We need a remote-controlled humanoid toy robot for children of about five and up. We'd build it for one of the big toy companies, which sells it under its own name: 60,000 a year, and they reopen the price with us every year. It's a mid-priced toy, so cost matters a lot, but it mustn't feel like a throwaway. Please avoid anything only one supplier can make. It should stand 240 to 320 mm tall and weigh under 550 g without the remote.

It has to go forward and back and turn both ways on hard indoor floors, at a slow and a fast speed, the fast one at least 0.15 m/s. Its legs and arms should move as it goes, so that it seems to walk, and it mustn't tip over when the floor slopes by 10°. Children will also want to pose the arms and turn the head by hand. The face should show moods, it should make sounds, and it should react to a hand about 10 cm from its chest. The remote needs at least 20 keys, for driving and for keying in routines, and has to work at 5 m even when the robot is turned away.

It must pass EN 71-1 and EN 62115. Count on a 90 N pull and a 0.34 N m twist on anything a child can grip, and on 30 N sideways at an ankle when a child spreads the legs. I want half an hour of driving per charge. The customer packs a lead with a micro-USB B plug for charging, and the remote runs on two AA cells (IEC R6, 14.5 by 50.5 mm). No wires may show.

**Design reasoning**

**1. What the brief comes down to**

- At the 550 g limit the robot weighs 5.4 N. Holding it on a 10° slope takes 0.94 N, and starting at 0.3 m/s² takes 0.17 N. Moving it is easy; keeping it upright is harder.
- The hard loads come from the child: 90 N on whatever it grips, 0.34 N m on any joint that has stops, and 30 N at an ankle. The last acts 111 mm below the hip, which makes 3.3 N m.

**2. Wheels in the feet, with legs that follow**

A true biped must bring its weight over one foot at each step. With ankles 35 mm off the middle, 550 g makes 0.19 N m to be held, and it needs several geared actuators. Stiff legs on wheels are cheapest, but don't seem to walk.

I put one motor in each foot and let the feet stay on the floor. Both motors together make a glide, opposed they turn the robot, and alternate pulses push one foot ahead of the other. Hips, knees and ankles have no drive; the feet move them.

**3. Keeping undriven legs from folding**

Three free joints in a leg would collapse. Two steel links of 1.2 mm strip remove two freedoms:

- One runs from the hip bracket to the shin and gives the shin three tenths of the thigh's swing.
- The other runs from thigh to foot and takes that angle out again, so the sole stays level.

A rocker on an upright axis in the torso reaches into both thighs and makes them swing in opposite senses. At the ±15° hip stops each foot moves 54 sin 15° + 57 sin 4.5° = 18 mm, while the body sinks only 2 mm.

Play in so many pins would let the body flop. A tension spring 16.6 mm behind each ankle pulls at about 6 N, or 0.1 N m, and holds both links against one side of their play.

**4. The foot drive**

- A 130-size brushed motor is a commodity from many makers. At 8,400 rpm it needs about 48:1 for a 24 mm wheel.
- Two stages of 7:1 would need a 56-tooth wheel, 28 mm across at module 0.5, larger than the road wheel. Three stages, 8:32, 9:33 and 10:33, give 48.4:1.
- The last wheel has a tip radius of 8.55 mm and clears the gearbox floor by 0.35 mm. With 36 teeth it would cut into the floor.
- Speed is 174 rpm × π × 24 mm = 0.22 m/s.
- Rated torque is 0.65 mN m × 48.4 × 0.73 = 23 mN m per foot, or 3.8 N from both.
- Stall gives 71 mN m. Half of 5.4 N on a 12 mm radius can pass only 32 mN m even at a friction coefficient of 1, so under its own weight the tyres slip first, and I left out a clutch. A child who holds a wheel or presses the robot down can stall the motor, so the gear teeth must still be worked out for 71 mN m.

A 16 mm roller under each toe carries the front. At the heel a skid, moulded on the sole, ends 20 mm behind the axle and 0.8 mm off the floor, and catches the robot when it leans back.

**5. Hips that take a sideways push**

Plastic stubs alone would have to carry the 3.3 N m. A 5 mm steel shaft runs through both hip brackets into both thighs. Its stress is 3,330 N mm / 12.3 mm³ = 271 MPa, which bolt steel 23MnB4 bears. The brackets are acetal, keyed between shelves in the pelvis, and their bars meet pegs in the thighs as hip stops.

**6. Arms and neck that give way**

Motors in the arms would need wires through three joints and could be stripped by a child. Instead, greased rubber rings of 1.5 mm section, squeezed to between 1.15 and 1.3 mm, brake shoulder, lift, elbow, wrist and neck.

The rocker also swings a lever on each shoulder spindle by about 11°. The lever drives the arm through its ring, so the arms swing in walking and can still be posed. Shoulders and wrists slip all round. The arm lifts until it is level, so an outward pull runs along it instead of bending it.

**7. Face, ears for the remote, and power**

- 26 LEDs behind a black mask and a tinted polycarbonate visor form eyes and mouth.
- One infrared receiver looks through the visor, and one through a flared window in the back of the head. A single one would be blind when the robot turns away.
- Two emitters either side of a third receiver in the chest read the hand.
- A 3.7 V, 600 mAh cell lies under the back plate with 1 mm to swell. With each motor fuse at its 0.35 A, and about 0.1 A for the rest, it lasts 0.6 / 0.8 = 0.75 h.
- The remote has 22 keys in one silicone mat. Its battery door is held by two captive screws.

**8. Wires through moving legs**

Two wires per leg run from the motor past ankle and knee, then through a 3.4 mm groove over the hip shaft. A ribbon of seven passes through the 8 mm bore of the neck, whose stops at ±40° protect it. The arms carry none. The rear receiver's lead plugs into the face board, and all others in the robot into the main board.

**How the pieces are made**

- *Shells, covers, soles, wheels:* injection-moulded ABS, with 1.8 mm walls in the shells. Limbs, head and torso split along a seam, so bearings and grooves form as open halves or as holes along the mould's pull.
- *Rocker, hip brackets, shoulder hubs, idlers:* moulded acetal, because they slide.
- *Gears:* acetal and PA6 in turn, so like never runs on like. The shoulder levers are PA6 too.
- *Tyres and keymat:* moulded TPE and pressed silicone.
- *Links:* stamped from DC01 strip and blackened.
- *Axles, gear pins, hip shaft:* cut from wire and chamfered.
- *Ankle springs:* wound, zinc plated and baked.
- *Bought:* motors, cell, speaker, switch, infrared parts, contacts, O-rings, pins and screws. The shells and the robot's own boards use 2.2 mm thread-forming screws in two lengths.

Both feet share their shells, gearboxes and wheels. Both arms share everything but hub and fist.

**Order of assembly**

1. Lay the motor in the sole, roll in the gears and axle, and screw on the lid. Close the foot round it.
2. Build each leg open on its inner halves, so that links, pins and spring hooks are in sight. Then add the outer halves.
3. Build each arm from the fist up to the hub, cap and lever.
4. Close the head round visor, mask, face board and ears. Fit plates, button and sensor board to the torso's front.
5. Tape the cell into its pocket behind the back shell, and fit speaker, main board and rocker inside. Add the left leg, hip shaft, right leg, arms and head.
6. Plug in all leads, screw on the front, then the back plate.
7. Build the remote.

For service, two screws free the back plate and bare the cell. Four more open the torso, where the cell's lead is unplugged.

**Check against the brief**

- *Height 240 to 320 mm:* met, 276 mm standing straight.
- *Under 550 g:* met by estimate, 450 g.
- *0.15 m/s and two speeds:* met by calculation, 0.22 m/s at rated load; the slow speed is pulse-width control.
- *10° slope:* to be tested; it holds by calculation. With hanging arms I estimate the centre of mass 120 mm up and 25 mm ahead of the axles, which alone holds 12° at rest. Arms stretched backward move it about 5 mm back and 5 mm up, and leave only 9°. That is why the heels have skids. They touch after 2.3° and hold until atan(40 / 124) = 17.9°, which leaves 15.6° for slope and ramp. A ramp of 1.2 m/s² would use up 7° of that, so the controller ramps the mean speed of both feet at 0.3 m/s², which takes 1.7°. In reverse uphill with the arms stretched forward, the toe rollers are 33 mm ahead of the centre of mass and hold atan(33 / 125) = 14.8°, against 11.7° for slope and ramp. The price is that the robot takes 0.7 s to reach full speed, and as long to stop. If it is only just balanced when it starts, it drops onto the skids with about six tenths of the energy that would carry it over them. Tilt tests uphill must therefore confirm skids and ramp before release for tooling: forward with the arms stretched backward, and in reverse with them stretched forward.
- *90 N on an arm:* to be tested. The arm link sees about 3 MPa, but I estimate 32 MPa at the front shell's waist, which ABS bears only briefly. An inward pull can't line the arm up: at the wrist it puts at least 90 × 68.5 / 8 = 771 N on the lift's stop, so arm link and hub must first be worked out for that.
- *90 N across a foot:* missed. The hip shaft would see at least 810 MPa and bend. Forward or backward, the links leave the hip stops a lever of 54 cos 15° + 0.3 × 57 = 69 mm, so the pull puts up to 90 × 69 / 14.3 = 434 N on each of a thigh's two loaded stop pegs, 35 MPa in shear; ABS fails at that, so they must be thicker and stand further out. The thigh link takes the rest, and must be worked out for it. This must be settled before EN 71-1 approval. The hip shaft must be thicker before release for tooling, and it, its brackets, the pelvis that holds them and the leg shells must be worked out for 90 N at the sole and then pull-tested; that makes the hips bulkier and heavier. The model doesn't have these changes yet: it still has the 5 mm hip shaft, with the brackets, pelvis and leg shells drawn for it.
- *90 N on head, ears, tyres and covers:* not shown. The neck's flange, the ears' grooves and all glued or pressed joints must be worked out for it, then pulled.
- *30 N at an ankle:* to be tested. The hip shaft bears it, at 271 MPa, but the plastic joints are unproven.
- *0.34 N m twist:* to be tested. The neck's stop sees 38 N and the elbow's 35 N.
- *Half an hour of driving:* to be tested; about 45 minutes by calculation.
- *Remote at 5 m, hand at 10 cm, EN 62115:* to be tested.
- *Driving both ways, turning, moving limbs, posing, moods and sounds:* provided for, to be tested.
- *No single supplier:* the bought parts are common types; second sources are still to be confirmed.
- *At least 20 keys:* met, 22.
- *Micro-USB, AA cells, hidden wires:* met. The socket sits on the main board's edge at the waist, the bay is 30 mm wide for two 14.5 mm cells and 56 mm long for 50.5 mm, the contacts and a spring, and all wires run inside the shells.
- *Hard floors:* met, but the sole clears the floor by only 1.7 mm and the heel skids by 0.8 mm, so carpet and door sills will stop it. Where the floor behind it rises by more than about 2°, as when it backs onto a ramp or drives down off one, the skids lift the wheels and it can stick. Whether it must cross such ramps is an open question to the buyer; if so, the skids must be sprung.
- *Price:* not costed. The weak spots for the yearly talks are 53 different mouldings and 58 thread-forming screws. Much of that is the price of legs that move and arms that can be posed.

design.py (build123d, millimetres) builds the pieces and their assembly, and ends with product, the parts list, where each made piece names the folder of its shop programs. Its other words: bodies: what moves as one, the first standing still; joins: how the copies of a body hold; joints: a tree, each at 0 in the pose drawn; stops: copies that meet at the end of a range; loops: pins that close a linkage; couples: gears, screws, belts and cables; rolls: how it runs on the floor; springs: their two ends; cables: drawn only; order: each copy with the way it comes from, and how far; show: about six seconds of the product at work; along: threaded on before the wire is fixed; beside: lies by the product; yearly: how many are made in a year; spec: the ratings, loads, sizes and flows of such a product; drives: what moves each axis; tools: tool points with their payload. Part 1 of 4:

FILE: design.py
"""A remote-controlled humanoid toy robot, with its remote. X to the robot's left, Y backward, Z up."""

import math
from functools import cache

from build123d import *


def both_sides(half):
    """A whole outline from the corners of its right half."""
    return [*half, *((-p[0], *p[1:]) for p in reversed(half) if p[0])]


# Mouldings and their screws
WALL, RIB = 1.8, 1.4
PLAY = 0.3  # on the diameter of a moulded pivot
LEG_PLAY = 0.2  # at hip, knee and ankle, whose bores stand half of it high: weight and spring hold the journals down in them
BOSS_D, PILOT_D, CLEAR_D, WELL_D, TUBE_D, SPIGOT = 4.6, 1.7, 2.4, 4.7, 7.2, 1  # for 2.2 mm thread-forming screws
PILOT_DEPTH, CORE_DRAFT = 12, 0.55  # the deepest pilot hole, and the draft of small core pins
PIN_D, PIN_HOLE = 2, 2.2  # steel pins of the links
CORD, SQUEEZED, EASED = 1.5, 1.2, 1.3  # greased friction rings: free, fitted, and fitted at neck and wrists

# Skeleton
ANKLE_Z, SHIN, THIGH, HIP_Z, HIP_X, SPLAY = 34, 57, 54, 144, 27, 0.07
SHOULDER_X, SHOULDER_Z, SHOULDER_TILT = 34, 204, 18
LIFT_X, UPPER_ARM, FOREARM = 12.5, 37, 31.5
HEAD_Z = 248

# Ranges, from standing straight with hanging arms
HIP_SWING, SHIN_SHARE = 15, 0.3  # the shin swings this share of the thigh's angle
LIFT_RANGE, ELBOW_RANGE, NECK_RANGE = 90 - SHOULDER_TILT, 100, 40  # the arms lift until they are level, so that a pull lines them up; shoulders and wrists slip all round

STRIDE, NECK_POSE = 10, 28
SHOULDER_POSE, LIFT_POSE, ELBOW_POSE, WRIST_POSE = {1: -38, -1: 38}, {1: 17, -1: 0}, {1: 85, -1: 90}, {1: 41, -1: -62}

# Foot, from the floor under the ankle. Rows: y, half width, top, half width of the top, shoulder height
FOOT_ROWS = [(-58, 21, 17.5, 12, 13), (-50, 22.3, 21.3, 13.5, 15), (-42, 23.6, 25.8, 15, 18.5), (-32, 24.5, 30.5, 14.5, 21.5), (-21, 25.2, 38.5, 13.5, 24),
             (0, 25.5, 38.5, 14, 25.5), (15, 25.3, 35, 15, 27.5), (40, 24.7, 26.5, 15, 22)]
TOE_ROWS = [(-3, -50.5, 37.8), (9, -56.5, 38.8), (21, -50.5, 38.3), (40, -36, 35)]  # z, toe, heel
SOLE_Z, WELT_Z = 1.7, 9
RAMP_Y, RAMP_ANGLE = 26.5, 26  # behind the axle, sole and heel rise from the floor
HEEL_SKID = [(31.5, 4.6), (41, 0.8, 4), (43.7, 0.8, 0.7), (43.7, 2.4, 0.7), (33, 6)]  # the sole's tail, seen from the side; it catches the robot when it leans back
SKID_PLAN = both_sides([(13, 28), (13, 40, 3), (9, 45)])
SIDE_PANEL = [(-42, 20, 1), (-31, 16.5, 4), (-24, 9.6, 1), (22, 9.6, 2), (27, 18, 1), (-22, 17, 2), (-28.5, 23.5, 5), (-37, 25, 1)]  # sunk between toe cap, welt and upper
INSTEP = [(-31.5, 24), (-23, 43, 2), (8, 43.5, 8), (15.5, 34, 4), (16.5, 24)]  # the foot's tongue, seen from the side
COLLAR = [(-21.8, 46), (-20.8, 29.5, 1), (45, 29.5), (45, 46)]  # the room behind its collar, for the shin
ANKLE_TONGUE, ANKLE_R, ANKLE_RIM, ANKLE_CREST, ANKLE_FACE = 12.5, 12, 18.6, 21, 24.5
POST_D, JOURNAL_D = 5.6, 7.4  # the post through a knee or ankle, and the journal at each end of it
FOOT_SCREWS = [(-35, 21), (8.5, 30)]

# Foot drive
MODULE, TEETH, GEAR_SHIFT, BACKLASH = 0.5, ((8, 32), (9, 33), (10, 33)), 0.4, 0.14
MESH_IN = 0.06  # the seats stand this much closer than the pitch circles, since the load pushes each gear to the far side of its play
RATIO = math.prod(wheel / pinion for pinion, wheel in TEETH)
WHEEL_D, WHEEL_W, WHEEL_X, RIM_D, AXLE_Y, AXLE_L = 24, 5, 16.1, 19, 23, 42
AXLE_Z, AXLE_CHAMFER, HUB_BORE = WHEEL_D / 2, 0.25, PIN_D - 0.02  # hubs are pressed on knurls
SHAFT_Y = [AXLE_Y - sum(MODULE * sum(pair) / 2 - MESH_IN for pair in TEETH[k:]) for k in range(3)]  # motor, first pin, second pin
GEAR_X, GEAR_W, GEAR_PIN_D, GEAR_PIN_L = (11.4, 9, 6.6), 2, 1.5, 9.2  # planes of the three wheels
BOX_X, BOX_FRONT, BOX_BACK, BOX_TOP, SOLE_FRONT = 15.6, -21, 34, 22.2, -49
MOTOR_X, CHAMBER = 4.7, (6.3, 13.7)  # the motor's face, and the room for the gears
BOX_SCREWS, BOX_TABS, TAB_W, TAB_T, TAB_X = [(-6, 9), (-6, 28), (10, -16)], (-22.2, 7), 4, 2, 19
MOTOR_W, MOTOR_H, MOTOR_L, MOTOR_NOSE, MOTOR_TAIL, MOTOR_SHAFT = 20.1, 15.1, 25, (6.15, 1.7), (9.9, 2.3), 9.4  # 130 frame
IDLER_D, IDLER_W, IDLER_Y, IDLER_PIN_L = 16, 10, -40, 35

# Shin and thigh, from the knee and the hip. Rows: z, half width, front, back, chamfer, and how much wider the calf is
SHIN_ROWS = [(-65, 20, -19, 21, 4, 0), (-52, 20, -19.5, 22.5, 4.5, 0.3), (-42, 19, -19, 25, 5, 2.4), (-31, 17, -18.5, 24.5, 4.5, 3.8), (-20, 16.5, -19.3, 21, 4, 2.4), (-4.5, 16.8, -20.5, 16, 4, 0)]
SHIN_HEM = (-60, -59.7)  # front and back; it lands on the foot's collar at each end of the ankle's swing
SHIN_ARCH, SHIN_SCREW, SHIN_VENTS = -46, (11, -21), (-27, -32, -37)
THIGH_ROWS = [(-58, 16.4, -21, 17, 4), (-40, 14.4, -20.3, 17, 4), (-22, 12.4, -19, 16.5, 3.6), (-4, 10.4, -16.8, 15.5, 3.2), (3.5, 9.6, -15, 14, 3), (9.5, 5.5, -9.5, 9.5, 2)]
THIGH_INNER = (15.7, 15.5, 15, 12.5, 11.5, 10.5)  # half widths of the inner half at the same rows
THIGH_HEM, THIGH_FLAT, THIGH_LEDGE, THIGH_SCREWS = -53.5, -8, -16, [(0, -18), (0, -33)]
THIGH_BEVEL = [(-26, -42.5), (-15.5, -59.8), (-26, -59.8)]  # the front turns in toward its hem
THIGH_FIELD = [(-17.5, -10), (-17.5, -24), (-4, -32), (22, -34), (22, -10)]  # sunk into the inner side, above a slanted step
KNEE_TONGUE, KNEE_BARREL, KNEE_R, KNEE_CREST, KNEE_FACE = 9.5, (-1.6, 13.4), 9.6, 16.2, 18.2
KNEE_SHIFT, ANKLE_SHIFT = SPLAY * THIGH, SPLAY * SHIN
COVER_PLAN = [(0, 3, 9), (8, 0.5, 4), (11, -35, 6), (6, -42.5, 3)]  # half of the thigh cover's outline
COVER_RING, COVER_VENTS, COVER_NOTCH = (7, -4.5), (-22, -27, -32), (-12, -24)  # diameter and height; heights; top and bottom

# Leg links, with pivots fore (-) or aft (+) of their joints; their eyes, the legs' journals and the rocker's bearings and balls run in silicone grease
HIP_STUD, SHIN_PIN, THIGH_PIN, FOOT_PIN = -7, -10, 6.5, -15
LINK_PIN_L, KNEE_PIN_L, PIN_END_PLAY = 16, 30, 0.3
LINK_T, LINK_W, EYE_WALL, EYE_PLAY, STUD_D = 1.21, 4, 1.85, 0.15, 3.6  # the links are steel strip
EYE_ROOM = (3.5, 8)  # the recess in the knee's barrel round the thigh link's lower eye: radius, and the lean of its mouth
THIGH_LINK_X, SHIN_LINK_X, GUIDE_Z = -0.5, KNEE_SHIFT + ANKLE_SHIFT, -16  # X from the hip's seam; the posts that keep the shin link in its plane
KNEE_STOP = (1 - SHIN_SHARE) * HIP_SWING + 0.2  # where the knee pin meets the ends of its slots

# A spring behind each ankle pulls both links taut, so that the body stands on one side of all their play
SPRING_Y, SPRING_LUG, SPRING_POST, SPRING_POST_D = 16.6, (35.5, 2.2, 1), -28, 3  # the foot's lug: top, its hole under the top, half thickness; the shin's post
SPRING_WIRE, SPRING_D, SPRING_COILS, SPRING_FREE = 0.5, 4.5, 20.25, 19  # its length counts from hook to hook; the quarter coil crosses the hooks
SPRING_HOLE, HOOK_R, HOOK_WRAP = 1.5, (SPRING_D - SPRING_WIRE) / 2, 220  # the lug's hole; the hooks' radius and angle

# Hips: a steel shaft through both brackets bears the legs sideways
HIP_SHAFT_D, HIP_SHAFT_L, HIP_SHAFT_CHAMFER, HIP_SHAFT_PLAY = 5, 69, 0.5, 0.15
TRUNNION_D, KEY_H, KEY_X, KEY_LOCK, WIRE_GROOVE = 11, 7, 14, -3.7, 3.4  # the key's flats reach in to KEY_X, and the front shell's wall to KEY_LOCK
BRACKET_BAR, BAR_T, STOP_R, STOP_D = 5.6, 3.6, 8.6, 4
ROCKER_DROP, HIP_BALL, BALL_D, BALL_NECK = 10, (5, 4.2), 4.4, 3.4  # the balls in the thighs, with their necks, and those in the shoulder levers

# Torso, from the floor. Rows: z, half width, depth from the seam, half width of the front face, depth of the corner
PELVIS_X = 18.7
PELVIS_ROWS = [(127.5, 14, 9, 8, 4), (131, 18, 15, 10, 6), (137, PELVIS_X, 20, 11, 8), (146, PELVIS_X, 22.3, 11, 9), (163, PELVIS_X, 22.3, 11, 9)]
PELVIS_LINE = both_sides([(7.5, 135.2), (13.6, 140.6), (14.2, 151)])  # the panel line round the buckle
BELT_ROWS = [(156.5, 26.5, 23.5, 12, 13), (165, 26.5, 23.5, 12, 13)]
CHEST_ROWS = {-1: [(158, 21.5, 20, 9, 10), (165, 25, 23, 10, 12), (172, 29.8, 27, 13, 15), (179, 34, 29, 16, 17), (193, 38.2, 30.3, 19, 18), (207, 36, 28, 17, 16), (215, 33, 23, 15, 12), (220.6, 31, 17, 14, 8.5)],
              1: [(158, 21.5, 20, 9, 10), (165, 25, 23.5, 12, 10), (172, 29.8, 28, 18, 11), (179, 34, 30, 23, 12), (193, 38.2, 30.3, 25, 12), (207, 36, 29, 23, 12), (215, 33, 25, 19, 11), (220.6, 31, 19.5, 16, 9)]}
PLATE, UNDER, PLATE_PLAY, BACK_Y = 1.8, 2.15, 1.8, 26  # the grey plates, how far under their skin the red shell lies, and their room round the shoulders
CHEST_HEM = [(0, 173.3), (12.5, 173.3), (16, 171), (45, 183)]
NECKLINE = [(0, 208.8), (3.6, 208.8), (4.6, 215), (14, 216.2, 14), (19.8, 217.9, 1), (21, 222)]
TORSO_SCREWS, CHEST_SCREW, CHEST_BOSS_Y, BACK_SCREWS, BACK_BOSS_Y = [(20.5, 160.8), (22.3, 211.8)], (19.5, 184), -17.5, [(0, 175), (0, 211)], 22.2
SENSOR_Z, SENSOR_PITCH, SLEEVE_D, BUTTON_Z, JEWEL_Z = 193, 11, 7.6, 203.6, 173.5
BUTTON_PLAN, BUTTON_WINGS, BUTTON_PLAY, BUTTON_TRAVEL = both_sides([(3.1, -3.2, 0.6), (3.7, 3.2, 0.6)]), -23.8, 0.35, 0.3
BEZEL_FLANGE, BEZEL_T, JEWEL_BACK, JEWEL_SEAT = -24.3, 1.2, -26.4, -28.9
BELLY_PEG, BUCKLE_PEG, PEG_D = (11, 170.6), (6, 151), 2.4
BELLY_NOTCH, SENSOR_RIM = (13, 168.3), (10.4, -30.1)  # half width and top; diameter and face

# Inside the torso
BOARD_T = 1.2
SENSOR_BOARD_Y, SENSOR_BOARD, SENSOR_SCREW = -18, (16.5, 187.4, 208), (12.5, 203.6)  # its back; half width, bottom, top
SWITCH_H, PLUNGER_H = 2.6, 0.9  # 6 x 6 tactile switch
BUTTON_BACK = SENSOR_BOARD_Y - BOARD_T - SWITCH_H - PLUNGER_H
MAIN_BOARD_Y, MAIN_SCREWS, USB_X, USB_Z = 5.5, [(15.5, 169), (23.5, 186.5)], -26, 174.3  # a micro-USB B socket at the waist
MAIN_PLAN = [(-14.5, 152), (14.5, 152), (14.5, 165.5), (19, 165.5), (27, 180), (27, 190), (5, 190), (5, 183), (-5, 183), (-5, 190), (-27, 190), (-27, 182), (USB_X, 179), (USB_X, 169.5), (-22, 169.5),
             (-19, 165.5), (-14.5, 165.5)]
PLUGS = {"left motor": (9.8, 156), "right motor": (-9.8, 156), "speaker": (10.5, 162.5), "cell": (-11, 186.2), "face": (13, 186.5), "sensors": (20.5, 179.5)}  # on the main board
SENSOR_PLUG, FACE_PLUG, REAR_PLUG, REMOTE_PLUG = (0, 200), (7.5, 8), (-7, -5), (10, -6)
LEAD_WINDOW, USB_ROOM = (4.5, 200, 205.4), (5.5, 11.3)  # in the pocket's floor, for the cell's plug: half width, bottom, top; for the charge plug: half height, depth
CELL_PAD, PAD_CORNER = (30, 1.2, 13), 2  # foam tape, which holds the cell off the floor and leaves it 1 mm to swell under the back plate
CELL, POCKET = (42, 8, 25), (21.5, 14, 180, 206)  # pocket: half width, floor, bottom, top
SPEAKER_D, SPEAKER_T, SPEAKER_Z, SPEAKER_Y, CLAMP_SCREW, CLAMP_T, CLAMP_PRELOAD = 27, 4.6, 152.5, 14, (7, 170.5), 1.6, 0.3
ROCKER_D, ROCKER_T, ROCKER_FOOT, ROCKER_BEARING, HIP_ARM = 5.2, 3.9, 127.5, 185, 19.9
ROCKER_WEB, ROCKER_EYE, ARM_DEPTH = 3.6, (5.65, -9.5, 7), (12.5, 4.6)  # the eye round the hip shaft: bore, front, back; the lower arms at root and tip
ROCKER_RELIEF = (157, 181, 0.1, 10)  # its back is bevelled where it swings over the main board's chips: bottom, top, depth at the ridge, angle
SPINDLE_D, SPINDLE_END, SPINDLE_COLLAR, LEVER_T, LEVER_ARM, PIVOT_D = 8.6, -11.5, (6.2, -7.8, -5.8), 4, 11, 5
SPINDLE_RIB, SPINDLE_PAD = (-11.2, -9), (-5.4, -3)  # the shoulder's two bearings, along its axis
LEVER_X = SPINDLE_END - SQUEEZED
NECK_D, NECK_BORE, COLLAR_Z, NECK_LUG = 13, 8, 220.7, [(6.2, 5), (6.1, 7.65), (1.6, 13.1)]

# Head, from its centre. Rows: x, half height, depth from the seam, corner radius
HEAD_ROWS = [(0, 27, 25.8, 8), (16.5, 26.8, 25.5, 8), (20.5, 26, 24.8, 9), (23.5, 24.4, 23.6, 11), (25, 22.6, 22.6, 13)]
EAR = [(20.8, 20.5), (20.5, 26.8), (19.3, 27.4), (18.9, 28.3), (14.8, 31.2), (12, 31.5)]  # radius, x
EAR_R, EAR_GROOVE, EAR_FLAT = 13.6, (15, 28, 29.6), 14
VISOR = both_sides([(16.4, -22.5, 5), (16.6, 21, 0.8)])
HEAD_SCREW, FACE_SCREW, FACE_Y, MASK_GAP = (20, 16.5), (21, 0), -15, 1.2
VISOR_FRAME, FRAME_RISE = both_sides([(19.5, -25, 6), (21, 24.4, 3)]), 0.6
# Receivers for the remote: one behind the visor, and one in the back of the head
FRONT_EYE_Z, REAR_EYE_Z, REAR_SEAT, RECEIVER, LENS_D = 13, 5, 22.6, (6, 3, 7), 4.4
FACE_PLAN = both_sides([(15.5, -18), (15.5, -6), (24, -4), (24, 4), (15.5, 6), (15.5, 20.6)])
LEDS = [(side * (7.1 + 3.5 * i), 2.3 + 2.2 * k) for side in (1, -1) for i in (-1, 0, 1) for k in (-1, 0, 1)] + [(side * x, z) for side in (1, -1) for x, z in ((1.7, -11.2), (6.6, -11.2), (4.6, -13), (1.7, -14.8))]

# Arm: X along the shoulder's axis. Cap rows: x, half depth, top, bottom, corner radius
CAP_ROWS = [(0.5, 14.6, 18.3, -17, 11), (9, 14.1, 17.7, -16.3, 11), (16, 12.7, 15.4, -13.5, 10), (22, 9.8, 10.9, -9, 8), (25.6, 6, 6.3, -5, 4.8), (27.2, 2.8, 3.2, -2, 2.2)]
CAP_CUT, CAP_SCREW, HUB_PLATE = ((0.5, -11), (27, 5.6)), (6.5, 10.5), (2.6, 4.8)
EYE_R, EYE_T, RING_SEAT, LUG_T, LIFT_PIN_L = 7.4, 4, 0.5, 3.4, 12  # the arm link's eye, on a steel pin between the hub's two lugs
LUG_REACH, LUG_DRAFT, LUG_LEAD_IN, LIFT_SQUEEZED = 6.5, 0.5, (1.5, 0.5), 1.15  # the lugs spring apart, so their ring is fitted tighter than the others; its lead-in: long, deep
CUFF_ROWS = [(-28, 9.3, -8.5, 9, 2), (-26, 10, -10.3, 10.3, 2.6), (-19.5, 10, -10.3, 10.3, 2.6), (-16.5, 7.6, -8, 8, 2)]
FOREARM_ROWS = [(-FOREARM, 8.3, -8.8, 8.8, 2.5), (-26, 10, -10.6, 10.8, 3), (-16.5, 12.1, -13, 13.2, 3.6), (-8, 11.5, -13, 13.5, 3.6), (6, 10.3, -11, 11.5, 3)]
FOREARM_MOUTH = [*((y, (CUFF_ROWS[1][2] - y * math.cos(math.radians(ELBOW_RANGE))) / math.sin(math.radians(ELBOW_RANGE)) - 0.05) for y in (-25, -8.6)),
                 (-5, -7.2), (2, -1), (25, 3), (25, 15), (-25, 15)]  # its front edge lands on the cuff when the elbow is fully bent
ELBOW_HEEL = (9.8, -0.6)  # the corner of the tongue that lands on a ledge in the forearm when the arm is straight
ELBOW_TONGUE, ELBOW_R, ELBOW_CREST, ELBOW_FACE, CUFF_SCREW, FOREARM_SCREW = 5.5, 7.8, 11.7, 12.9, (0, -24), (0, -18.3)
WRIST_D, WRIST_BORE, WRIST_RIB = 7.5, 3.8, 5.2
FINGER = [(8.8, -21), (8.8, -26.4), (6, -28.2), (0, -28.6), (-11, -28.2), (-15, -25.8), (-14.5, -17.6), (-11.5, -13.4), (-4, -13), (-4, -21.5)]
PALM, THUMB, HAND_BACK = both_sides([(6.5, -1, 1), (12, -7, 4), (12.1, -26.5, 1.5)]), [(-11, -5.5, 2), (-4, -3.5, 2), (-2, -7.5, 1), (4.5, -8.5, 2), (4.5, -14.5, 2), (-10.5, -15, 3)], 8
KNUCKLE, KNUCKLE_STEPS = (-1.2, 2.2, -29.2), [(3.2, -31), (3.5, -27.7), (5.9, -27.6), (6.2, -26.8), (12, -26.7), (12, -31)]  # a pad on each finger: from, to, top; the steps behind it

# Remote, face up, seam at z = 0
GRIP = [(26.5, 17.5, 6), (36.7, 23, 2), (52, 13, 2), (51.5, -3, 30), (61.5, -24, 40), (65.2, -47, 2), (55.2, -56, 2), (33, -49.5, 40), (15, -39.5, 7), (13.3, -15, 40), (16.6, 4, 25)]
BRIDGE = both_sides([(0, -30.2, 40), (21, -34.5, 3), (44, -28, 3), (44, 8, 3), (29, 16.2, 3), (0, 22.3, 70)])
BRIDGE_TOP, GRIP_TOP, REMOTE_DEPTH = 7, 9, 20
PAD_X, PAD_R, PAD_RING, PAD_KEY = 34.3, 14.2, 6.9, 5.2
BRIDGE_KEYS = [[(0.9, 5.3), (13, 5.3), (15, 12), (13.2, 15), (0.9, 15.3)], [(0.9, -4.9), (11.7, -4.7), (12.9, 3.3), (0.9, 3.3)], [(0.9, -16), (10.8, -16), (11.5, -6.8), (0.9, -6.8)],
               [(0.9, -27), (11.8, -27.4), (11.5, -22.5), (9.6, -20), (0.9, -19.5)]]
GRIP_KEYS = [[(20, -27.6), (31.6, -26.6), (28.1, -17.6), (21.8, -18.8), (19.3, -21)], [(19.7, -29.6), (32.6, -28.6), (37, -38), (27.7, -36.8), (19.7, -34)]]
GRIP_LINE = [(30.6, -17), (39.8, -37.7), (55.5, -53.5)]
MAT_PLAN = both_sides([(0, -28), (16.5, -29.2), (18.3, -35.3), (26, -38.5), (40, -40), (45, -20), (49.3, -7), (49.3, 6), (41, 14.9), (31, 14.9), (27, 13.8), (0, 18)])
REMOTE_BOARD_Z, MAT_T, REMOTE_SCREWS, BOARD_PEG, BOARD_PEG_D = 3, 1, [(52, -42), (37, 18.1)], (17, -13), 2.2
KEY_WEB, KEY_GAP = (0.6, 0.5), 0.35  # width and thickness of the web round each key, and its travel
BAY, DOOR, DOOR_T, DOOR_SCREW, DOOR_BOSS_Z, AA_Y, AA_Z = (28, -20, 10, -3.5), (37.6, -21.5, 11.5), 1.4, (33.2, -5), -13.2, (-12.4, 2.4), -11  # for two IEC R6 cells
DOOR_SEAT, DOOR_WEB, DOOR_SCREW_L, RETAINER, INSERT = -18.2, 1.2, 8, (4.5, 0.5), (3, 4)  # M2 screws, kept in the door by retainers, go into brass inserts
EMITTER_Y, EMITTER_LEAD, LEAD_HOLE = 16, (1.27, 12), 0.9


# ---------------------------------------------------------------- shapes that all mouldings share

def sin(degrees):
    return math.sin(math.radians(degrees))


def cos(degrees):
    return math.cos(math.radians(degrees))


def tan(degrees):
    return math.tan(math.radians(degrees))


def spot(axis, at, h):
    """The point at height h along an axis; at is (y, z) for X, (x, z) for Y and (x, y) for Z."""
    return Vector({"X": (h, at[0], at[1]), "Y": (at[0], h, at[1]), "Z": (at[0], at[1], h)}[axis])


def rect(u0, u1, v0, v1, r=0):
    return [(u0, v0, r), (u1, v0, r), (u1, v1, r), (u0, v1, r)]


def inset(corners, by):
    """An outline (u, v, corner radius) with each side moved inward; by is one distance, or one for each side."""
    n = len(corners)
    by = by if isinstance(by, list) else [by] * n
    pts = [complex(*c[:2]) for c in corners]
    hand = math.copysign(1, sum((a.conjugate() * b).imag for a, b in zip(pts, pts[1:] + pts[:1])))
    ways = [(b - a) / abs(b - a) for a, b in zip(pts, pts[1:] + pts[:1])]
    moved = []
    for k, corner in enumerate(corners):
        before, after = ways[k - 1], ways[k]
        a, b, turn = pts[k] + 1j * hand * before * by[k - 1], pts[k] + 1j * hand * after * by[k], (before.conjugate() * after).imag
        p = a + before * ((b - a).conjugate() * after).imag / turn
        radius = corner[2] if len(corner) > 2 else 0
        moved.append((p.real, p.imag, radius and max(radius - math.copysign(1, turn * hand) * (by[k - 1] + by[k]) / 2, 0.4)))
    return moved


def outline(corners, place):
    """A closed wire of lines and arcs; place turns (u, v) into a point. Radii shrink where they would not fit."""
    n, pts = len(corners), [place(*c[:2]) for c in corners]
    half = [math.radians((pts[k] - pts[k - 1]).get_angle(pts[(k + 1) % n] - pts[k])) / 2 for k in range(n)]
    wish = [(c[2] if len(c) > 2 else 0) * math.tan(h) for c, h in zip(corners, half)]
    fits = [min(1, 0.96 * (pts[(k + 1) % n] - pts[k]).length / max(wish[k] + wish[(k + 1) % n], 1e-9)) for k in range(n)]
    bends = []
    for k, p in enumerate(pts):
        back, on, reach = (pts[k - 1] - p).normalized(), (pts[(k + 1) % n] - p).normalized(), wish[k] * min(fits[k - 1], fits[k])
        bends.append((p + back * reach, p + (back + on).normalized() * reach * math.tan(half[k] / 2), p + on * reach) if reach else (p, None, p))
    edges = []
    for (a, middle, b), following in zip(bends, bends[1:] + bends[:1]):
        if middle is not None:
            edges.append(Edge.make_three_point_arc(a, middle, b))
        edges.append(Edge.make_line(b, following[0]))
    return Wire(edges)


def stack(axis, levels, ruled=True):
    """A loft through (height, corners) along an axis."""
    return Solid.make_loft([outline(corners, lambda u, v, h=h: spot(axis, (u, v), h)) for h, corners in levels], ruled)


def slab(corners, axis, a, b, draft=1.0):
    """An outline drawn from a to b along an axis, narrowing by its draft."""
    return stack(axis, [(a, corners), (b, inset(corners, abs(b - a) * tan(draft)))])


def turned(profile, axis, at=(0, 0)):
    """A profile of (radius, height) revolved about an axis through at."""
    face = Face(Wire.make_polygon([spot(axis, (at[0], at[1] + r), h) for r, h in profile]))
    return Solid.revolve(face, 360, Axis(spot(axis, at, 0), spot(axis, (0, 0), 1)))


def rod(d, axis, at, a, b, draft=0.0, bore=0):
    """A pin of diameter d at a, narrowing by its draft toward b."""
    return turned([(bore / 2, a), (d / 2, a), (d / 2 - abs(b - a) * tan(draft), b), (bore / 2, b)], axis, at)


def arc_slot(axis, at, radius, width, start, sweep, a, b):
    """A round-ended slot along an arc; angles count from the first coordinate of at toward the second."""
    on = lambda r, angle, along=0: spot(axis, (at[0] + r * cos(angle) - along * sin(angle), at[1] + r * sin(angle) + along * cos(angle)), a)
    end, middle, out, within = start + sweep, start + sweep / 2, radius + width / 2, radius - width / 2
    arcs = [(on(out, start), on(out, middle), on(out, end)), (on(out, end), on(radius, end, width / 2), on(within, end)),
            (on(within, end), on(within, middle), on(within, start)), (on(within, start), on(radius, start, -width / 2), on(out, start))]
    return Solid.extrude(Face(Wire([Edge.make_three_point_arc(*arc) for arc in arcs])), spot(axis, (0, 0), b - a))


def between(rows, t):
    """The row at t, on curves through the given rows that never overshoot them."""
    k = max(0, min(len(rows) - 2, sum(row[0] <= t for row in rows) - 1))
    step = rows[k + 1][0] - rows[k][0]
    s = (t - rows[k][0]) / step

    def slope(j, i):
        p, q = ((rows[m + 1][i] - rows[m][i]) / (rows[m + 1][0] - rows[m][0]) for m in (max(j - 1, 0), min(j, len(rows) - 2)))
        return 2 * p * q / (p + q) if p * q > 0 else 0

    return [(1 + 2 * s) * (1 - s) ** 2 * rows[k][i] + s * (1 - s) ** 2 * step * slope(k, i) + s * s * (3 - 2 * s) * rows[k + 1][i] + s * s * (s - 1) * step * slope(k + 1, i)
            for i in range(1, len(rows[0]))]


def half_body(rows, section, place, wall, past, count=0, lean=(0.03, 0.03)):
    """One half of a link, lofted through rows (t, sizes). section gives a row's corners (u from the seam, v across), place turns (t, u, v) into a point.
    With wall it is the body that far under the skin, reaching past the seam. count: the number of sections of a smooth loft, or 0 for facets. lean: draft of both ends."""
    first, last = rows[0][0] + wall, rows[-1][0] - wall
    stations = [first + (last - first) * k / (count - 1) for k in range(count)] or [first, *(row[0] for row in rows[1:-1]), last]

    def corners_at(t):
        if count:
            return section(*between(rows, t))
        a, b = next(((a, b) for a, b in zip(rows, rows[1:]) if t <= b[0]), rows[-2:])
        return section(*(p + (q - p) * (t - a[0]) / (b[0] - a[0]) for p, q in zip(a[1:], b[1:])))

    wires = []
    for t in stations:
        corners, low, high, walls = corners_at(t), corners_at(t - 0.2), corners_at(t + 0.2), []
        for k in range(len(corners) - 1):
            way = complex(*corners[k + 1][:2]) - complex(*corners[k][:2])
            drift = sum(complex(*high[j][:2]) - complex(*low[j][:2]) for j in (k, k + 1)) / 0.8
            walls.append(wall * math.hypot(1, (way.conjugate() * drift).imag / abs(way)))
        corners = inset(corners, [*walls, -past])
        share = (t - first) / (last - first)
        tilt = lean[0] * (1 - share) - lean[1] * share
        wires.append(outline(corners, lambda u, v: Vector(place(t + tilt * u, u, v))))
    return Solid.make_loft(wires, not count)


def past_seam(wall):
    """How far a body under the skin runs on past the seam, where it is cut off at last."""
    return 1 + 2 * abs(wall)


def beyond(axis, side, at=0, splay=0):
    """All that lies on the other side of a seam."""
    seam = Plane(spot(axis, (0, 0), at), z_dir=spot(axis, (0, splay), 1) * -side)
    return Solid.make_box(600, 600, 150, seam.shift_origin(seam.from_local_coords((-300, -300))))


def one(shape):
    """The main solid of a result, without offcuts."""
    return max((solid for item in (shape if isinstance(shape, list) else [shape]) for solid in item.solids()), key=lambda solid: len(solid.faces()))


def within(body, *features):
    """Bosses and ribs, trimmed to a body under the skin."""
    return [one(feature & body) for feature in features]


def outside(tool, body, toward):
    """What a tool has outside a body under the skin, on one side of it: the room of a sunk field."""
    return max(tool.cut(body).solids(), key=lambda solid: solid.bounding_box().center().dot(Vector(toward)))


def pilot(axis, at, mouth, way, depth=PILOT_DEPTH):
    """The hole that a screw cuts into; the screw advances along way."""
    return rod(PILOT_D + 0.06, axis, at, mouth, mouth + way * depth, CORE_DRAFT)


def boss(axis, at, meet, way, length=30):
    return one(rod(BOSS_D, axis, at, meet, meet + way * length, -0.6).cut(pilot(axis, at, meet, way)))


def tube(axis, at, meet, way, length=50, wall_at=None):
    """The tube that a screw's head bears in; its mouth locates the boss, and is open on the side where a wall is near."""
    mouth, root = meet + way * SPIGOT, meet - way * length
    solid = turned([(0, meet), (BOSS_D / 2 + 0.1, meet), (BOSS_D / 2 + 0.2, mouth), (TUBE_D / 2, mouth), (TUBE_D / 2 + length * tan(0.6), root), (0, root)], axis, at)
    return one(solid.cut(rod(14, axis, (at[0] + 4.6 * wall_at[0], at[1] + 4.6 * wall_at[1]), meet, mouth + way))) if wall_at else solid


def tie(axis, at, meet, way, wall_at, half=1.8, length=30):
    """A web that joins a boss or tube fully to the wall beside it."""
    du, dv = wall_at
    return slab([(at[0] + a * du - b * dv, at[1] + a * dv + b * du) for a, b, _ in rect(1.1, 7, -half, half)], axis, meet, meet + way * length, -0.6)


def well(axis, at, meet, way, length=60):
    """The room for the screw and its driver in that tube."""
    seat, out = meet - way * WALL, meet - way * length
    return turned([(0, meet + way * 0.1), (CLEAR_D / 2, meet + way * 0.1), (CLEAR_D / 2, seat), (WELL_D / 2, seat), (WELL_D / 2 + length * tan(0.6), out), (0, out)], axis, at)


def cheek(side, at, r, rim, crest, face, dish):
    """The round cup at the side of a knee, ankle or elbow, with a dished middle: the solid and its room."""
    solid = [(0, rim), (r - (crest - rim) * tan(1.5), rim), (r, crest), (r - 0.4, face - 0.7), (r - 1.2, face), (dish, face), (dish - 0.6, face - 0.8), (0, face - 0.8)]
    room = [(0, rim - 3), (r - 1.5, rim - 3), (r - 1.9, face - 2.3), (0, face - 2.3)]
    return [turned([(radius, side * h) for radius, h in profile], "X", at) for profile in (solid, room)]


def pivot_post(side, at, d, tongue, face, gap=0.2):
    """A post that passes through a tongue into the other cheek and takes its screw: the solid, the pilot hole, and the core hole from outside."""
    tip, shoulder = -tongue - 0.2 - SPIGOT, tongue + gap
    solid = [(0, tip), (d / 2 - 0.55, tip), (d / 2 - 0.25, tip + 0.5), (d / 2, shoulder), (d / 2 + 1.4, shoulder), (d / 2 + 1.5, face - 1.5), (0, face - 1.5)]
    return (turned([(r, side * h) for r, h in solid], "X", at), pilot("X", at, side * tip, side, 7.5),
            turned([(0, side * (tip + 9)), (0.9, side * (tip + 9)), (1.1, side * (shoulder + 1.5)), (2.2, side * (shoulder + 1.5)), (2.3, side * face), (0, side * face)], "X", at))


def pivot_socket(side, at, d, tongue, face, gap=0.2):
    """What takes that post in the other cheek: the solid, and the room for post and screw."""
    floor = tongue + 0.2 + SPIGOT
    return (rod(d + 2.8, "X", at, side * (tongue + gap), side * (face - 1.5), -1), rod(d - 0.3, "X", at, side * (tongue - 0.1), side * floor), well("X", at, side * floor, -side, 20))


def leg_pivot(side, at, tongue, face):
    """The post (inner half) or socket (outer half) of a knee or ankle, with the journal that runs in the tongue's wall: the solid, and its holes."""
    r, end, shoulder = JOURNAL_D / 2, tongue - WALL - 0.2, tongue + 0.2
    journal = turned([(radius, side * h) for radius, h in ((0, end), (r - 0.25, end), (r, end + 0.35), (r, shoulder), (r + 0.55, shoulder), (r + 0.75, face - 1.5), (0, face - 1.5))], "X", at)
    if side > 0:
        return journal, rod(POST_D - 0.35, "X", at, shoulder + SPIGOT, end - 0.1, -0.7), well("X", at, shoulder + SPIGOT, -side, 20)
    post, *holes = pivot_post(side, at, POST_D, tongue, face)
    return one(post.fuse(journal)), *holes


def pin_hole(at, mouth, floor):
    """A blind hole along X for a steel pin, with a lead-in."""
    way, r = math.copysign(1, mouth - floor), PIN_D / 2 + 0.01
    wide = r + abs(mouth - floor) * tan(CORE_DRAFT)
    return turned([(0, floor), (r, floor), (wide, mouth - 0.4 * way), (wide + 0.3, mouth), (0, mouth)], "X", at)


def pin_boss(at, mouth, floor, root):
    return one(rod(PIN_HOLE + 2.4, "X", at, mouth, root, -0.6).cut(pin_hole(at, mouth, floor)))


# ---------------------------------------------------------------- feet and their drives

def heel_ramp(lift=0.0):
    """The wedge of air under the heel, seen from the side."""
    rise = lambda y: SOLE_Z + (y - RAMP_Y) * tan(RAMP_ANGLE) + lift / cos(RAMP_ANGLE)
    return [(y, rise(y)) for y in (RAMP_Y - 8, RAMP_Y + 26)] + [(RAMP_Y + 26, rise(RAMP_Y - 9))]


@cache
def shoe_skin(side, wall=0.0):
    return half_body(FOOT_ROWS, lambda w, top, crown, shoulder: [(0, top), (crown, top - 0.12 * crown, 9), (w - 1, shoulder, 4), (w, WELT_Z, 3), (w - 2.2, SOLE_Z + 0.4, 1), (0, SOLE_Z)],
                     lambda y, u, z: (side * u, y, z), wall, past_seam(wall), 19)


@cache
def foot_skin(side, wall=0.0):
    past = past_seam(wall)
    ends = half_body(TOE_ROWS, lambda toe, heel: [(0, toe), (16.5, toe + 2.2, 13), (30, toe + 19), (30, heel - 12), (21.5, heel - 0.8, 3), (0, heel)],
                     lambda z, u, y: (side * u, y, z), wall, past + 1, lean=(0, 0))
    seat = rod(2 * (ANKLE_R + 0.5 + 0.9 * wall), "X", (0, ANKLE_Z), side * (ANKLE_RIM - 0.5 - wall), side * 30, -1.5)
    room, ramp = (slab(corners, "X", -side * (past + 2), side * 30, -0.6) for corners in (inset(COLLAR, -wall), heel_ramp(wall)))
    profile = inset(INSTEP, [wall] * 4 + [-wall])
    tongue = stack("X", [(-side * (past + 0.3), profile), (side * (ANKLE_TONGUE - 2 - wall / 2), inset(profile, 0.3)), (side * (ANKLE_TONGUE - wall), inset(profile, [2.3 - wall / 2] * 4 + [0.4]))])
    return one(one(one(shoe_skin(side, wall) & ends).cut(seat, room, ramp)).fuse(tongue))


def foot_notches(side):
    """Openings at the seam: for sole and wheels below, for link and wires above."""
    front, back = AXLE_Y - 10.5, AXLE_Y + WHEEL_D / 2 + 0.2
    return [slab(rect(SOLE_FRONT - 0.5, AXLE_Y, 0, 4.6), "X", -side, side * (BOX_X + 0.2), 0.6),
            slab([(front, -0.5), (back, -0.5), (back, 9.2), (front, 4.7)], "X", -side * 1.2, side * (WHEEL_X + WHEEL_W + 0.5), 0.6), slab(rect(-18, 2, 39, 48), "X", -side, side * 5.5)]


def spring_hole(side):
    top, drop, half = SPRING_LUG
    return rod(SPRING_HOLE, "X", (SPRING_Y, top - drop), -side, side * half)


def make_foot(side):
    with BuildPart() as foot:
        add(foot_skin(side))
        add(outside(slab(SIDE_PANEL, "X", side * 12, side * 30, -1), shoe_skin(side, 0.5), (side, 0, 0)), mode=Mode.SUBTRACT)
        # The lug that the ankle's spring is hooked in
        top, _, half = SPRING_LUG
        add(slab(rect(SPRING_Y - 4.5, SPRING_Y + 2, COLLAR[2][1] - 1, top, 1.2), "X", 0, side * half))
        add([foot_skin(side, WALL), beyond("X", side), *foot_notches(side), spring_hole(side)], mode=Mode.SUBTRACT)
        clip = foot_skin(side, WALL / 2)
        add(within(clip, *((boss if side > 0 else tube)("X", at, 0, 1) for at in FOOT_SCREWS)))
        add(within(clip, pin_boss((IDLER_Y, IDLER_D / 2), side * (IDLER_W / 2 + 0.3), side * (IDLER_PIN_L / 2 + PIN_END_PLAY), side * 30),
                   pin_boss((FOOT_PIN, ANKLE_Z), side * (LINK_T / 2 + 0.2), side * (LINK_PIN_L / 2 + PIN_END_PLAY), side * 15)))
        # Sockets for the gearbox's tabs, and behind the axle a rib that bears on its lid
        for y in BOX_TABS:
            socket = slab(rect(y - TAB_W / 2 - 1.3, y + TAB_W / 2 + 1.3, AXLE_Z - 1.3, AXLE_Z + TAB_T + 1.3, 0.8), "X", side * (BOX_X + 0.4), side * 30, -0.6)
            add(within(clip, one(socket.cut(slab(rect(y - TAB_W / 2 - 0.15, y + TAB_W / 2 + 0.15, AXLE_Z - 0.12, AXLE_Z + TAB_T + 0.12), "X", side * BOX_X, side * 31, 0.6)))))
        add(within(clip, slab(rect(BOX_BACK - 2.6, BOX_BACK - 1.5, BOX_TOP + BOX_X * tan(0.6), ANKLE_Z), "X", 0, side * 30, -0.6)))
        if side < 0:
            add(within(clip, slab(rect(SHAFT_Y[0] - 0.7, SHAFT_Y[0] + 0.7, 8, 16), "X", MOTOR_X - MOTOR_L - MOTOR_TAIL[1] - 0.15, -30, -0.6)))
            add([well("X", at, 0, 1) for at in FOOT_SCREWS], mode=Mode.SUBTRACT)
        add(rod(JOURNAL_D + LEG_PLAY, "X", (0, ANKLE_Z + LEG_PLAY / 2), side * (ANKLE_TONGUE - WALL - 1), side * (ANKLE_TONGUE + 1)), mode=Mode.SUBTRACT)
    return foot.part


def make_foot_left():
    return make_foot(1)


def make_foot_right():
    return make_foot(-1)


def motor_outline(grow=0.0):
    """The 130 frame's can, seen along its shaft: round sides and two flats."""
    with BuildSketch(Plane.YZ) as can:
        Circle(MOTOR_W / 2 + grow)
        Rectangle(2 * MOTOR_W, MOTOR_H + 2 * grow, mode=Mode.INTERSECT)
    return can.sketch.face()


def drive_seats():
    """The seats that sole and lid share, half in each: motor, gear pins and axle."""
    middle = sum(CHAMBER) / 2
    return [Solid.extrude(motor_outline(0.05).translate((-BOX_X - 1, SHAFT_Y[0], AXLE_Z)), (4, 0, 0)), rod(MOTOR_NOSE[0] + 0.05, "X", (SHAFT_Y[0], AXLE_Z), MOTOR_X - 1, CHAMBER[0] + 1),
            rod(PIN_D + 0.8, "X", (SHAFT_Y[0], AXLE_Z), middle, MOTOR_X + MOTOR_SHAFT + 0.5),
            *(rod(GEAR_PIN_D + 0.02, "X", (y, AXLE_Z), middle - GEAR_PIN_L / 2 - 0.1, middle + GEAR_PIN_L / 2 + 0.1) for y in SHAFT_Y[1:]),
            rod(PIN_HOLE, "X", (AXLE_Y, AXLE_Z), -BOX_X - 1, BOX_X + 1)]


def gearbox_rooms():
    return rect(-BOX_X + RIB + 0.2, MOTOR_X, BOX_FRONT + RIB + 0.2, BOX_BACK - RIB - 0.2, 0.6), rect(*CHAMBER, BOX_FRONT + RIB + 0.2, BOX_BACK - RIB - 0.2, 0.6)


def make_sole():
    floor = SOLE_Z + RIB
    with BuildPart() as sole:
        with BuildSketch(Plane.XY.offset(SOLE_Z)):
            with Locations((0, (SOLE_FRONT + BOX_BACK) / 2)):
                RectangleRounded(2 * BOX_X, BOX_BACK - SOLE_FRONT, 1.5)
            with Locations((0, IDLER_Y - 1.5)):
                RectangleRounded(IDLER_W + 1.2, IDLER_D + 3.6, 0.6, mode=Mode.SUBTRACT)
        extrude(amount=RIB)
        add(slab(rect(-BOX_X, BOX_X, BOX_FRONT, BOX_BACK, 1.5), "Z", floor, AXLE_Z, 0.6))
        ramp, lining = (slab(heel_ramp(lift), "X", -BOX_X - 1, BOX_X + 1, 0) for lift in (0, RIB))
        add([one(slab(room, "Z", floor, AXLE_Z + 1, -0.6).cut(lining)) for room in gearbox_rooms()], mode=Mode.SUBTRACT)
        add([slab(rect(side * x - 0.6, side * x + 0.6, SOLE_FRONT + 1.5, BOX_FRONT + 0.7), "Z", floor, 5.55) for x in (6.8, 10.6, 14.4) for side in (1, -1)])  # ribs that bear on the idler's bosses
        add([boss("Z", at, BOX_TOP - RIB, -1, BOX_TOP - RIB - floor) for at in BOX_SCREWS])
        add([ramp, *drive_seats(), *(rod(2.4, "Z", at, SOLE_Z, BOX_TOP - PILOT_DEPTH - 2 * RIB, 1) for at in BOX_SCREWS)], mode=Mode.SUBTRACT)
        add(one(slab(HEEL_SKID, "X", -14, 14, 0) & slab(SKID_PLAN, "Z", 0, 8, 0)))
    return sole.part


def make_gearbox_lid():
    roof = BOX_TOP - RIB
    with BuildPart() as lid:
        add(slab(rect(-BOX_X, BOX_X, BOX_FRONT, BOX_BACK, 1.5), "Z", AXLE_Z, BOX_TOP, 0.6))
        with BuildSketch(Plane.XY.offset(AXLE_Z)):
            with Locations(*((0, y) for y in BOX_TABS)):
                RectangleRounded(2 * TAB_X, TAB_W, 1)
        extrude(amount=TAB_T)
        add([slab(inset(room, -0.1), "Z", AXLE_Z - 1, roof, 0.6) for room in gearbox_rooms()], mode=Mode.SUBTRACT)
        add([rod(TUBE_D - 0.4, "Z", at, roof, roof - SPIGOT, 0, BOSS_D + 0.2) for at in BOX_SCREWS[:2]])
        add([*drive_seats(), *(rod(CLEAR_D, "Z", at, roof - 1, BOX_TOP + 1) for at in BOX_SCREWS)], mode=Mode.SUBTRACT)
    return lid.part


def teeth_face(teeth, shift, phase, x):
    """An involute gear's outline across X, with a tooth at phase from +Y."""
    pitch, base = MODULE * teeth / 2, MODULE * teeth / 2 * cos(20)
    root, tip = pitch + MODULE * (shift - 1.25), pitch + MODULE * (shift + 1 - 0.2 * (shift > 0))
    involute = lambda r: math.tan(math.acos(min(base / r, 1))) - math.acos(min(base / r, 1))
    half = lambda r: math.degrees((MODULE * (math.pi / 2 + 2 * shift * tan(20)) - BACKLASH / 2) / (2 * pitch) + involute(pitch) - involute(r))
    on = lambda r, angle: Vector(x, r * cos(angle), r * sin(angle))
    flank, edges = [max(base, root), (max(base, root) + tip) / 2, tip], []
    for k in range(teeth):
        at = phase + 360 * k / teeth
        for way in (-1, 1):
            edges.append(Edge.make_three_point_arc(*(on(r, at + way * half(r)) for r in flank)))
            if base > root:
                edges.append(Edge.make_line(on(root, at + way * half(base)), on(base, at + way * half(base))))
        edges += [Edge.make_line(on(tip, at - half(tip)), on(tip, at + half(tip))), Edge.make_line(on(root, at + half(root)), on(root, at + 360 / teeth - half(root)))]
    return Face(Wire(edges))


def pinion(stage, a, b):
    return Solid.extrude(teeth_face(TEETH[stage][0], GEAR_SHIFT, 0, a), (b - a, 0, 0))


def gear_wheel(stage):
    return Solid.extrude(teeth_face(TEETH[stage][1], -GEAR_SHIFT, 180 + 180 / TEETH[stage][1], GEAR_X[stage]), (GEAR_W, 0, 0))


def make_motor_pinion():
    with BuildPart() as gear:
        add(pinion(0, GEAR_X[0] - 1.4, GEAR_X[0] + GEAR_W))
        add(rod(HUB_BORE, "X", (0, 0), 0, BOX_X), mode=Mode.SUBTRACT)
    return gear.part


def make_first_gear():
    with BuildPart() as gear:
        add([gear_wheel(0), pinion(1, GEAR_X[1] - 0.2, GEAR_X[0]), rod(3.4, "X", (0, 0), CHAMBER[0] + 0.2, GEAR_X[1] - 0.2)])
        add(rod(GEAR_PIN_D + 0.15, "X", (0, 0), 0, BOX_X), mode=Mode.SUBTRACT)
    return gear.part


def make_second_gear():
    with BuildPart() as gear:
        add([gear_wheel(1), pinion(2, CHAMBER[0] + 0.2, GEAR_X[1]), rod(3.4, "X", (0, 0), GEAR_X[1] + GEAR_W, CHAMBER[1] - 0.2)])
        add(rod(GEAR_PIN_D + 0.15, "X", (0, 0), 0, BOX_X), mode=Mode.SUBTRACT)
    return gear.part


def make_output_gear():
    with BuildPart() as gear:
        add([gear_wheel(2), rod(3.9, "X", (0, 0), GEAR_X[2] + GEAR_W, CHAMBER[1] - 0.2, 0.6)])
        add(rod(HUB_BORE, "X", (0, 0), 0, BOX_X), mode=Mode.SUBTRACT)
    return gear.part


def make_axle():
    with BuildPart() as axle:
        Cylinder(PIN_D / 2, AXLE_L)
        chamfer(axle.edges().filter_by(GeomType.CIRCLE), AXLE_CHAMFER)
    return axle.part


def make_gear_pin():
    return make_pin(GEAR_PIN_D, GEAR_PIN_L)


def make_wheel():
    bore, rim = HUB_BORE / 2, RIM_D / 2
    with BuildPart() as wheel:
        with BuildSketch(Plane.XZ):
            Polygon((bore + 0.3, 0), (rim + 1, 0), (rim + 1, 1), (rim, 1), (rim - 0.05, WHEEL_W - 0.3), (rim - 0.35, WHEEL_W), (rim - 1.3, WHEEL_W), (rim - 1.45, RIB),
                    (2.5, RIB), (2.35, WHEEL_W), (bore, WHEEL_W), (bore, 0.3), align=None)
        revolve(axis=Axis.Z)
    return wheel.part


def make_tyre():
    bore = RIM_D / 2 - 0.3
    with BuildPart() as tyre:
        with BuildSketch(Plane.XZ) as section:
            Polygon((bore, 1), (WHEEL_D / 2, 1), (WHEEL_D / 2, WHEEL_W), (bore, WHEEL_W), align=None)
            fillet(section.vertices().group_by(Axis.X)[-1], 0.8)
        revolve(axis=Axis.Z)
    return tyre.part


def make_idler():
    r, w, bore = IDLER_D / 2, IDLER_W / 2, (PIN_D + 0.25) / 2
    half = [(r, 0), (r - 0.1, w - 1), (r - 0.8, w - 0.3), (r - 1.6, w - 0.3), (r - 1.8, 0.8), (2.5, 0.8), (2.4, w), (bore, w)]
    with BuildPart() as idler:
        with BuildSketch(Plane.XZ):
            Polygon(*half, *((x, -z) for x, z in half[:0:-1]), align=None)
        revolve(axis=Axis.Z)
    return idler.part


def make_motor_can():
    with BuildPart() as can:
        extrude(motor_outline(), -MOTOR_L)
        add([rod(MOTOR_NOSE[0], "X", (0, 0), 0, MOTOR_NOSE[1]), rod(MOTOR_TAIL[0], "X", (0, 0), -MOTOR_L, -MOTOR_L - MOTOR_TAIL[1])])
        add(rod(PIN_D + 0.05, "X", (0, 0), -MOTOR_L, 2), mode=Mode.SUBTRACT)
    return can.part


def make_motor_shaft():
    with BuildPart() as shaft:
        add(rod(PIN_D, "X", (0, 0), -MOTOR_L + 0.1, MOTOR_SHAFT))
    return shaft.part


# ---------------------------------------------------------------- legs: side 1 is the outer half of the left leg

def leg_section(w, front, back, c, calf=0):
    crown = 0.1 * (w - c)
    return [(0, front), (w - c, front + crown, 1.5), (w, front + crown + 1.3 * c, 3), (w + calf, back - crown - 1.3 * c, 4), (w + calf - c, back - crown, 4), (0, back)]


def leg_half(rows, side, wall):
    return half_body(rows, leg_section, lambda z, u, y: (side * u - SPLAY * z, y, z), wall, past_seam(wall), 12)


@cache
def shin_skin(side, wall=0.0):
    top = SHIN_ROWS[-1][0]
    plan = [(side * x, y) for x, y in ((-30, -21.5), (18, -20), (18, 16.5), (-30, 18))]
    shoulder = stack("Z", [(-70, inset(plan, 1.4 * wall - 60)), (top + 1, inset(plan, 1.4 * wall + 6.5))])
    cradle = rod(2 * (KNEE_R + 0.5 + wall), "X", (0, 0), side * (KNEE_TONGUE - 0.3 - wall), side * 25, -1.5)
    y, r = KNEE_BARREL
    barrel = turned([(0, -side * (past_seam(wall) + 1.3)), (r - wall + 0.1, -side * (past_seam(wall) + 1.3)), (r - wall - 0.2, side * (KNEE_TONGUE - 0.8 - wall / 2 - 0.6 * wall)),
                     (r - wall - 0.9, side * (KNEE_TONGUE - wall)), (0, side * (KNEE_TONGUE - wall))], "X", (y, 0))
    return one(one(one(leg_half(SHIN_ROWS, side, wall) & shoulder).cut(cradle)).fuse(barrel))

def shin_notches(side, out=25):
    """The open hem with its arch for the instep, and the barrel's opening for link and wires."""
    arch = rect(-32, -14, SHIN_HEM[0] - 4.3, SHIN_ARCH)
    hem = [(-35, -75), (35, -75), (35, SHIN_HEM[1]), (5, SHIN_HEM[1]), (-5, SHIN_HEM[0]), (-35, SHIN_HEM[0])]
    return [slab(hem, "X", ANKLE_SHIFT - side * 3, ANKLE_SHIFT + side * out),
            stack("X", [(ANKLE_SHIFT - side * 2.5, arch), (ANKLE_SHIFT + side * (ANKLE_TONGUE - 1.5), inset(arch, 0.3)), (ANKLE_SHIFT + side * (ANKLE_TONGUE + 0.6), inset(arch, 2))]),
            slab(rect(-16, 8, 3, 16), "X", -side * 2.5, side * 5.8)]


def ankle_cheek(side):
    return [s.translate((ANKLE_SHIFT, 0, 0)) for s in cheek(side, (0, -SHIN), ANKLE_R, ANKLE_RIM, ANKLE_CREST, ANKLE_FACE, 8)]


def spring_post(tip):
    r = SPRING_POST_D / 2
    return turned([(0, tip), (r - 0.45, tip), (r - 0.04, tip - 0.6), (r + (ANKLE_SHIFT + 30) * tan(0.6), -30), (0, -30)], "X", (SPRING_Y, SPRING_POST))


@cache
def make_shin(side):
    seam, link_x, at_ankle = -SPLAY * SHIN_SCREW[1], THIGH_LINK_X - KNEE_SHIFT, lambda solids: [s.translate((ANKLE_SHIFT, 0, 0)) for s in solids]
    with BuildPart() as shin:
        add(shin_skin(side))
        add([shin_skin(side, WALL), beyond("X", side, 0, SPLAY), *shin_notches(side)], mode=Mode.SUBTRACT)
        if side > 0:
            vents = [slab([(3, z, 0.5), (15, z - 6, 0.5), (15, z - 8.2, 0.5), (3, z - 2.2, 0.5)], "X", 15, 30, -1) for z in SHIN_VENTS]
            add([one(vent.cut(leg_half(SHIN_ROWS, side, 0.6))) for vent in vents], mode=Mode.SUBTRACT)
        cup, hollow = ankle_cheek(side)
        add(cup)
        add(hollow, mode=Mode.SUBTRACT)
        pivot, *holes = at_ankle(leg_pivot(side, (0, -SHIN), ANKLE_TONGUE, ANKLE_FACE))
        mouth = link_x + side * (LINK_T / 2 + 0.2)
        link_seat = rod(PIN_HOLE + 2.4, "X", (SHIN_PIN, 0), mouth, side * 12, -0.6)
        holes.append(pin_hole((SHIN_PIN, 0), mouth, side * (LINK_PIN_L / 2 + PIN_END_PLAY)))
        # A post that keeps the shin link in its plane, and the spring's post with its web, or its socket
        guide = rod(2.4, "X", (THIGH_PIN + (THIGH_PIN - FOOT_PIN) * GUIDE_Z / SHIN, GUIDE_Z), ANKLE_SHIFT + side * (LINK_T / 2 + 0.2), side * 30, -0.6)
        post, socket = (SPRING_Y, SPRING_POST), ANKLE_SHIFT + SPRING_D / 2 + 0.3
        if side > 0:
            anchor = [one(rod(SPRING_POST_D + 2.2, "X", post, socket, 30, -1).cut(rod(SPRING_POST_D + 0.2, "X", post, socket, 30, CORE_DRAFT)))]
        else:
            web = [(y + dy, z) for (y, z), way in ((post, 1), ((SHIN_SCREW[0] + 1, SHIN_SCREW[1] - 1.3), -1)) for dy in (-0.7 * way, 0.7 * way)]
            anchor = [spring_post(socket + 1.5), slab(web, "X", seam - SPIGOT - 0.3, -30, -0.6)]
        add([pivot, *within(shin_skin(side, WALL / 2), (tube if side > 0 else boss)("X", SHIN_SCREW, seam, -1), link_seat, guide)])
        add(within(shin_skin(side, WALL / 2), *anchor))
        slot, wall = PIN_HOLE + 0.1, (side * (KNEE_TONGUE - WALL - 1), side * (KNEE_TONGUE + 1))
        sweep = KNEE_STOP - math.degrees((slot - PIN_D) / 2 / THIGH_PIN)
        add([*holes, rod(JOURNAL_D + LEG_PLAY, "X", (0, LEG_PLAY / 2), *wall), arc_slot("X", (0, 0), THIGH_PIN, slot, -sweep, 2 * sweep, *wall)], mode=Mode.SUBTRACT)
        if side > 0:
            add(well("X", SHIN_SCREW, seam, -1), mode=Mode.SUBTRACT)
        else:
            r, lean = EYE_ROOM
            add(Pos(0, SHIN_PIN) * Rot(-lean, 0, 0) * slab(rect(-r, r, -r, 3 * r, r), "X", mouth, 1, -0.6), mode=Mode.SUBTRACT)
    return shin.part


@cache
def thigh_loft(side, wall=0.0):
    return leg_half(THIGH_ROWS if side > 0 else [(row[0], w, *row[2:]) for row, w in zip(THIGH_ROWS, THIGH_INNER)], side, wall)


@cache
def thigh_skin(side, wall=0.0):
    bevel = slab(inset(THIGH_BEVEL, -wall), "X", KNEE_SHIFT - side * 6, KNEE_SHIFT + side * 22, -4)
    flat = [slab(rect(-40, 40, THIGH_LEDGE - 0.5 * wall, 30), "X", THIGH_FLAT + wall, -25, -35)] * (side < 0)
    return one(thigh_loft(side, wall).cut(bevel, *flat))


def thigh_hem(side, out=25):
    return slab(rect(-35, 35, -75, THIGH_HEM), "X", KNEE_SHIFT - side * 3, KNEE_SHIFT + side * out)


def knee_cheek(side):
    return [s.translate((KNEE_SHIFT, 0, 0)) for s in cheek(side, (0, -THIGH), KNEE_R, KNEE_TONGUE + 0.2, KNEE_CREST, KNEE_FACE, 6)]
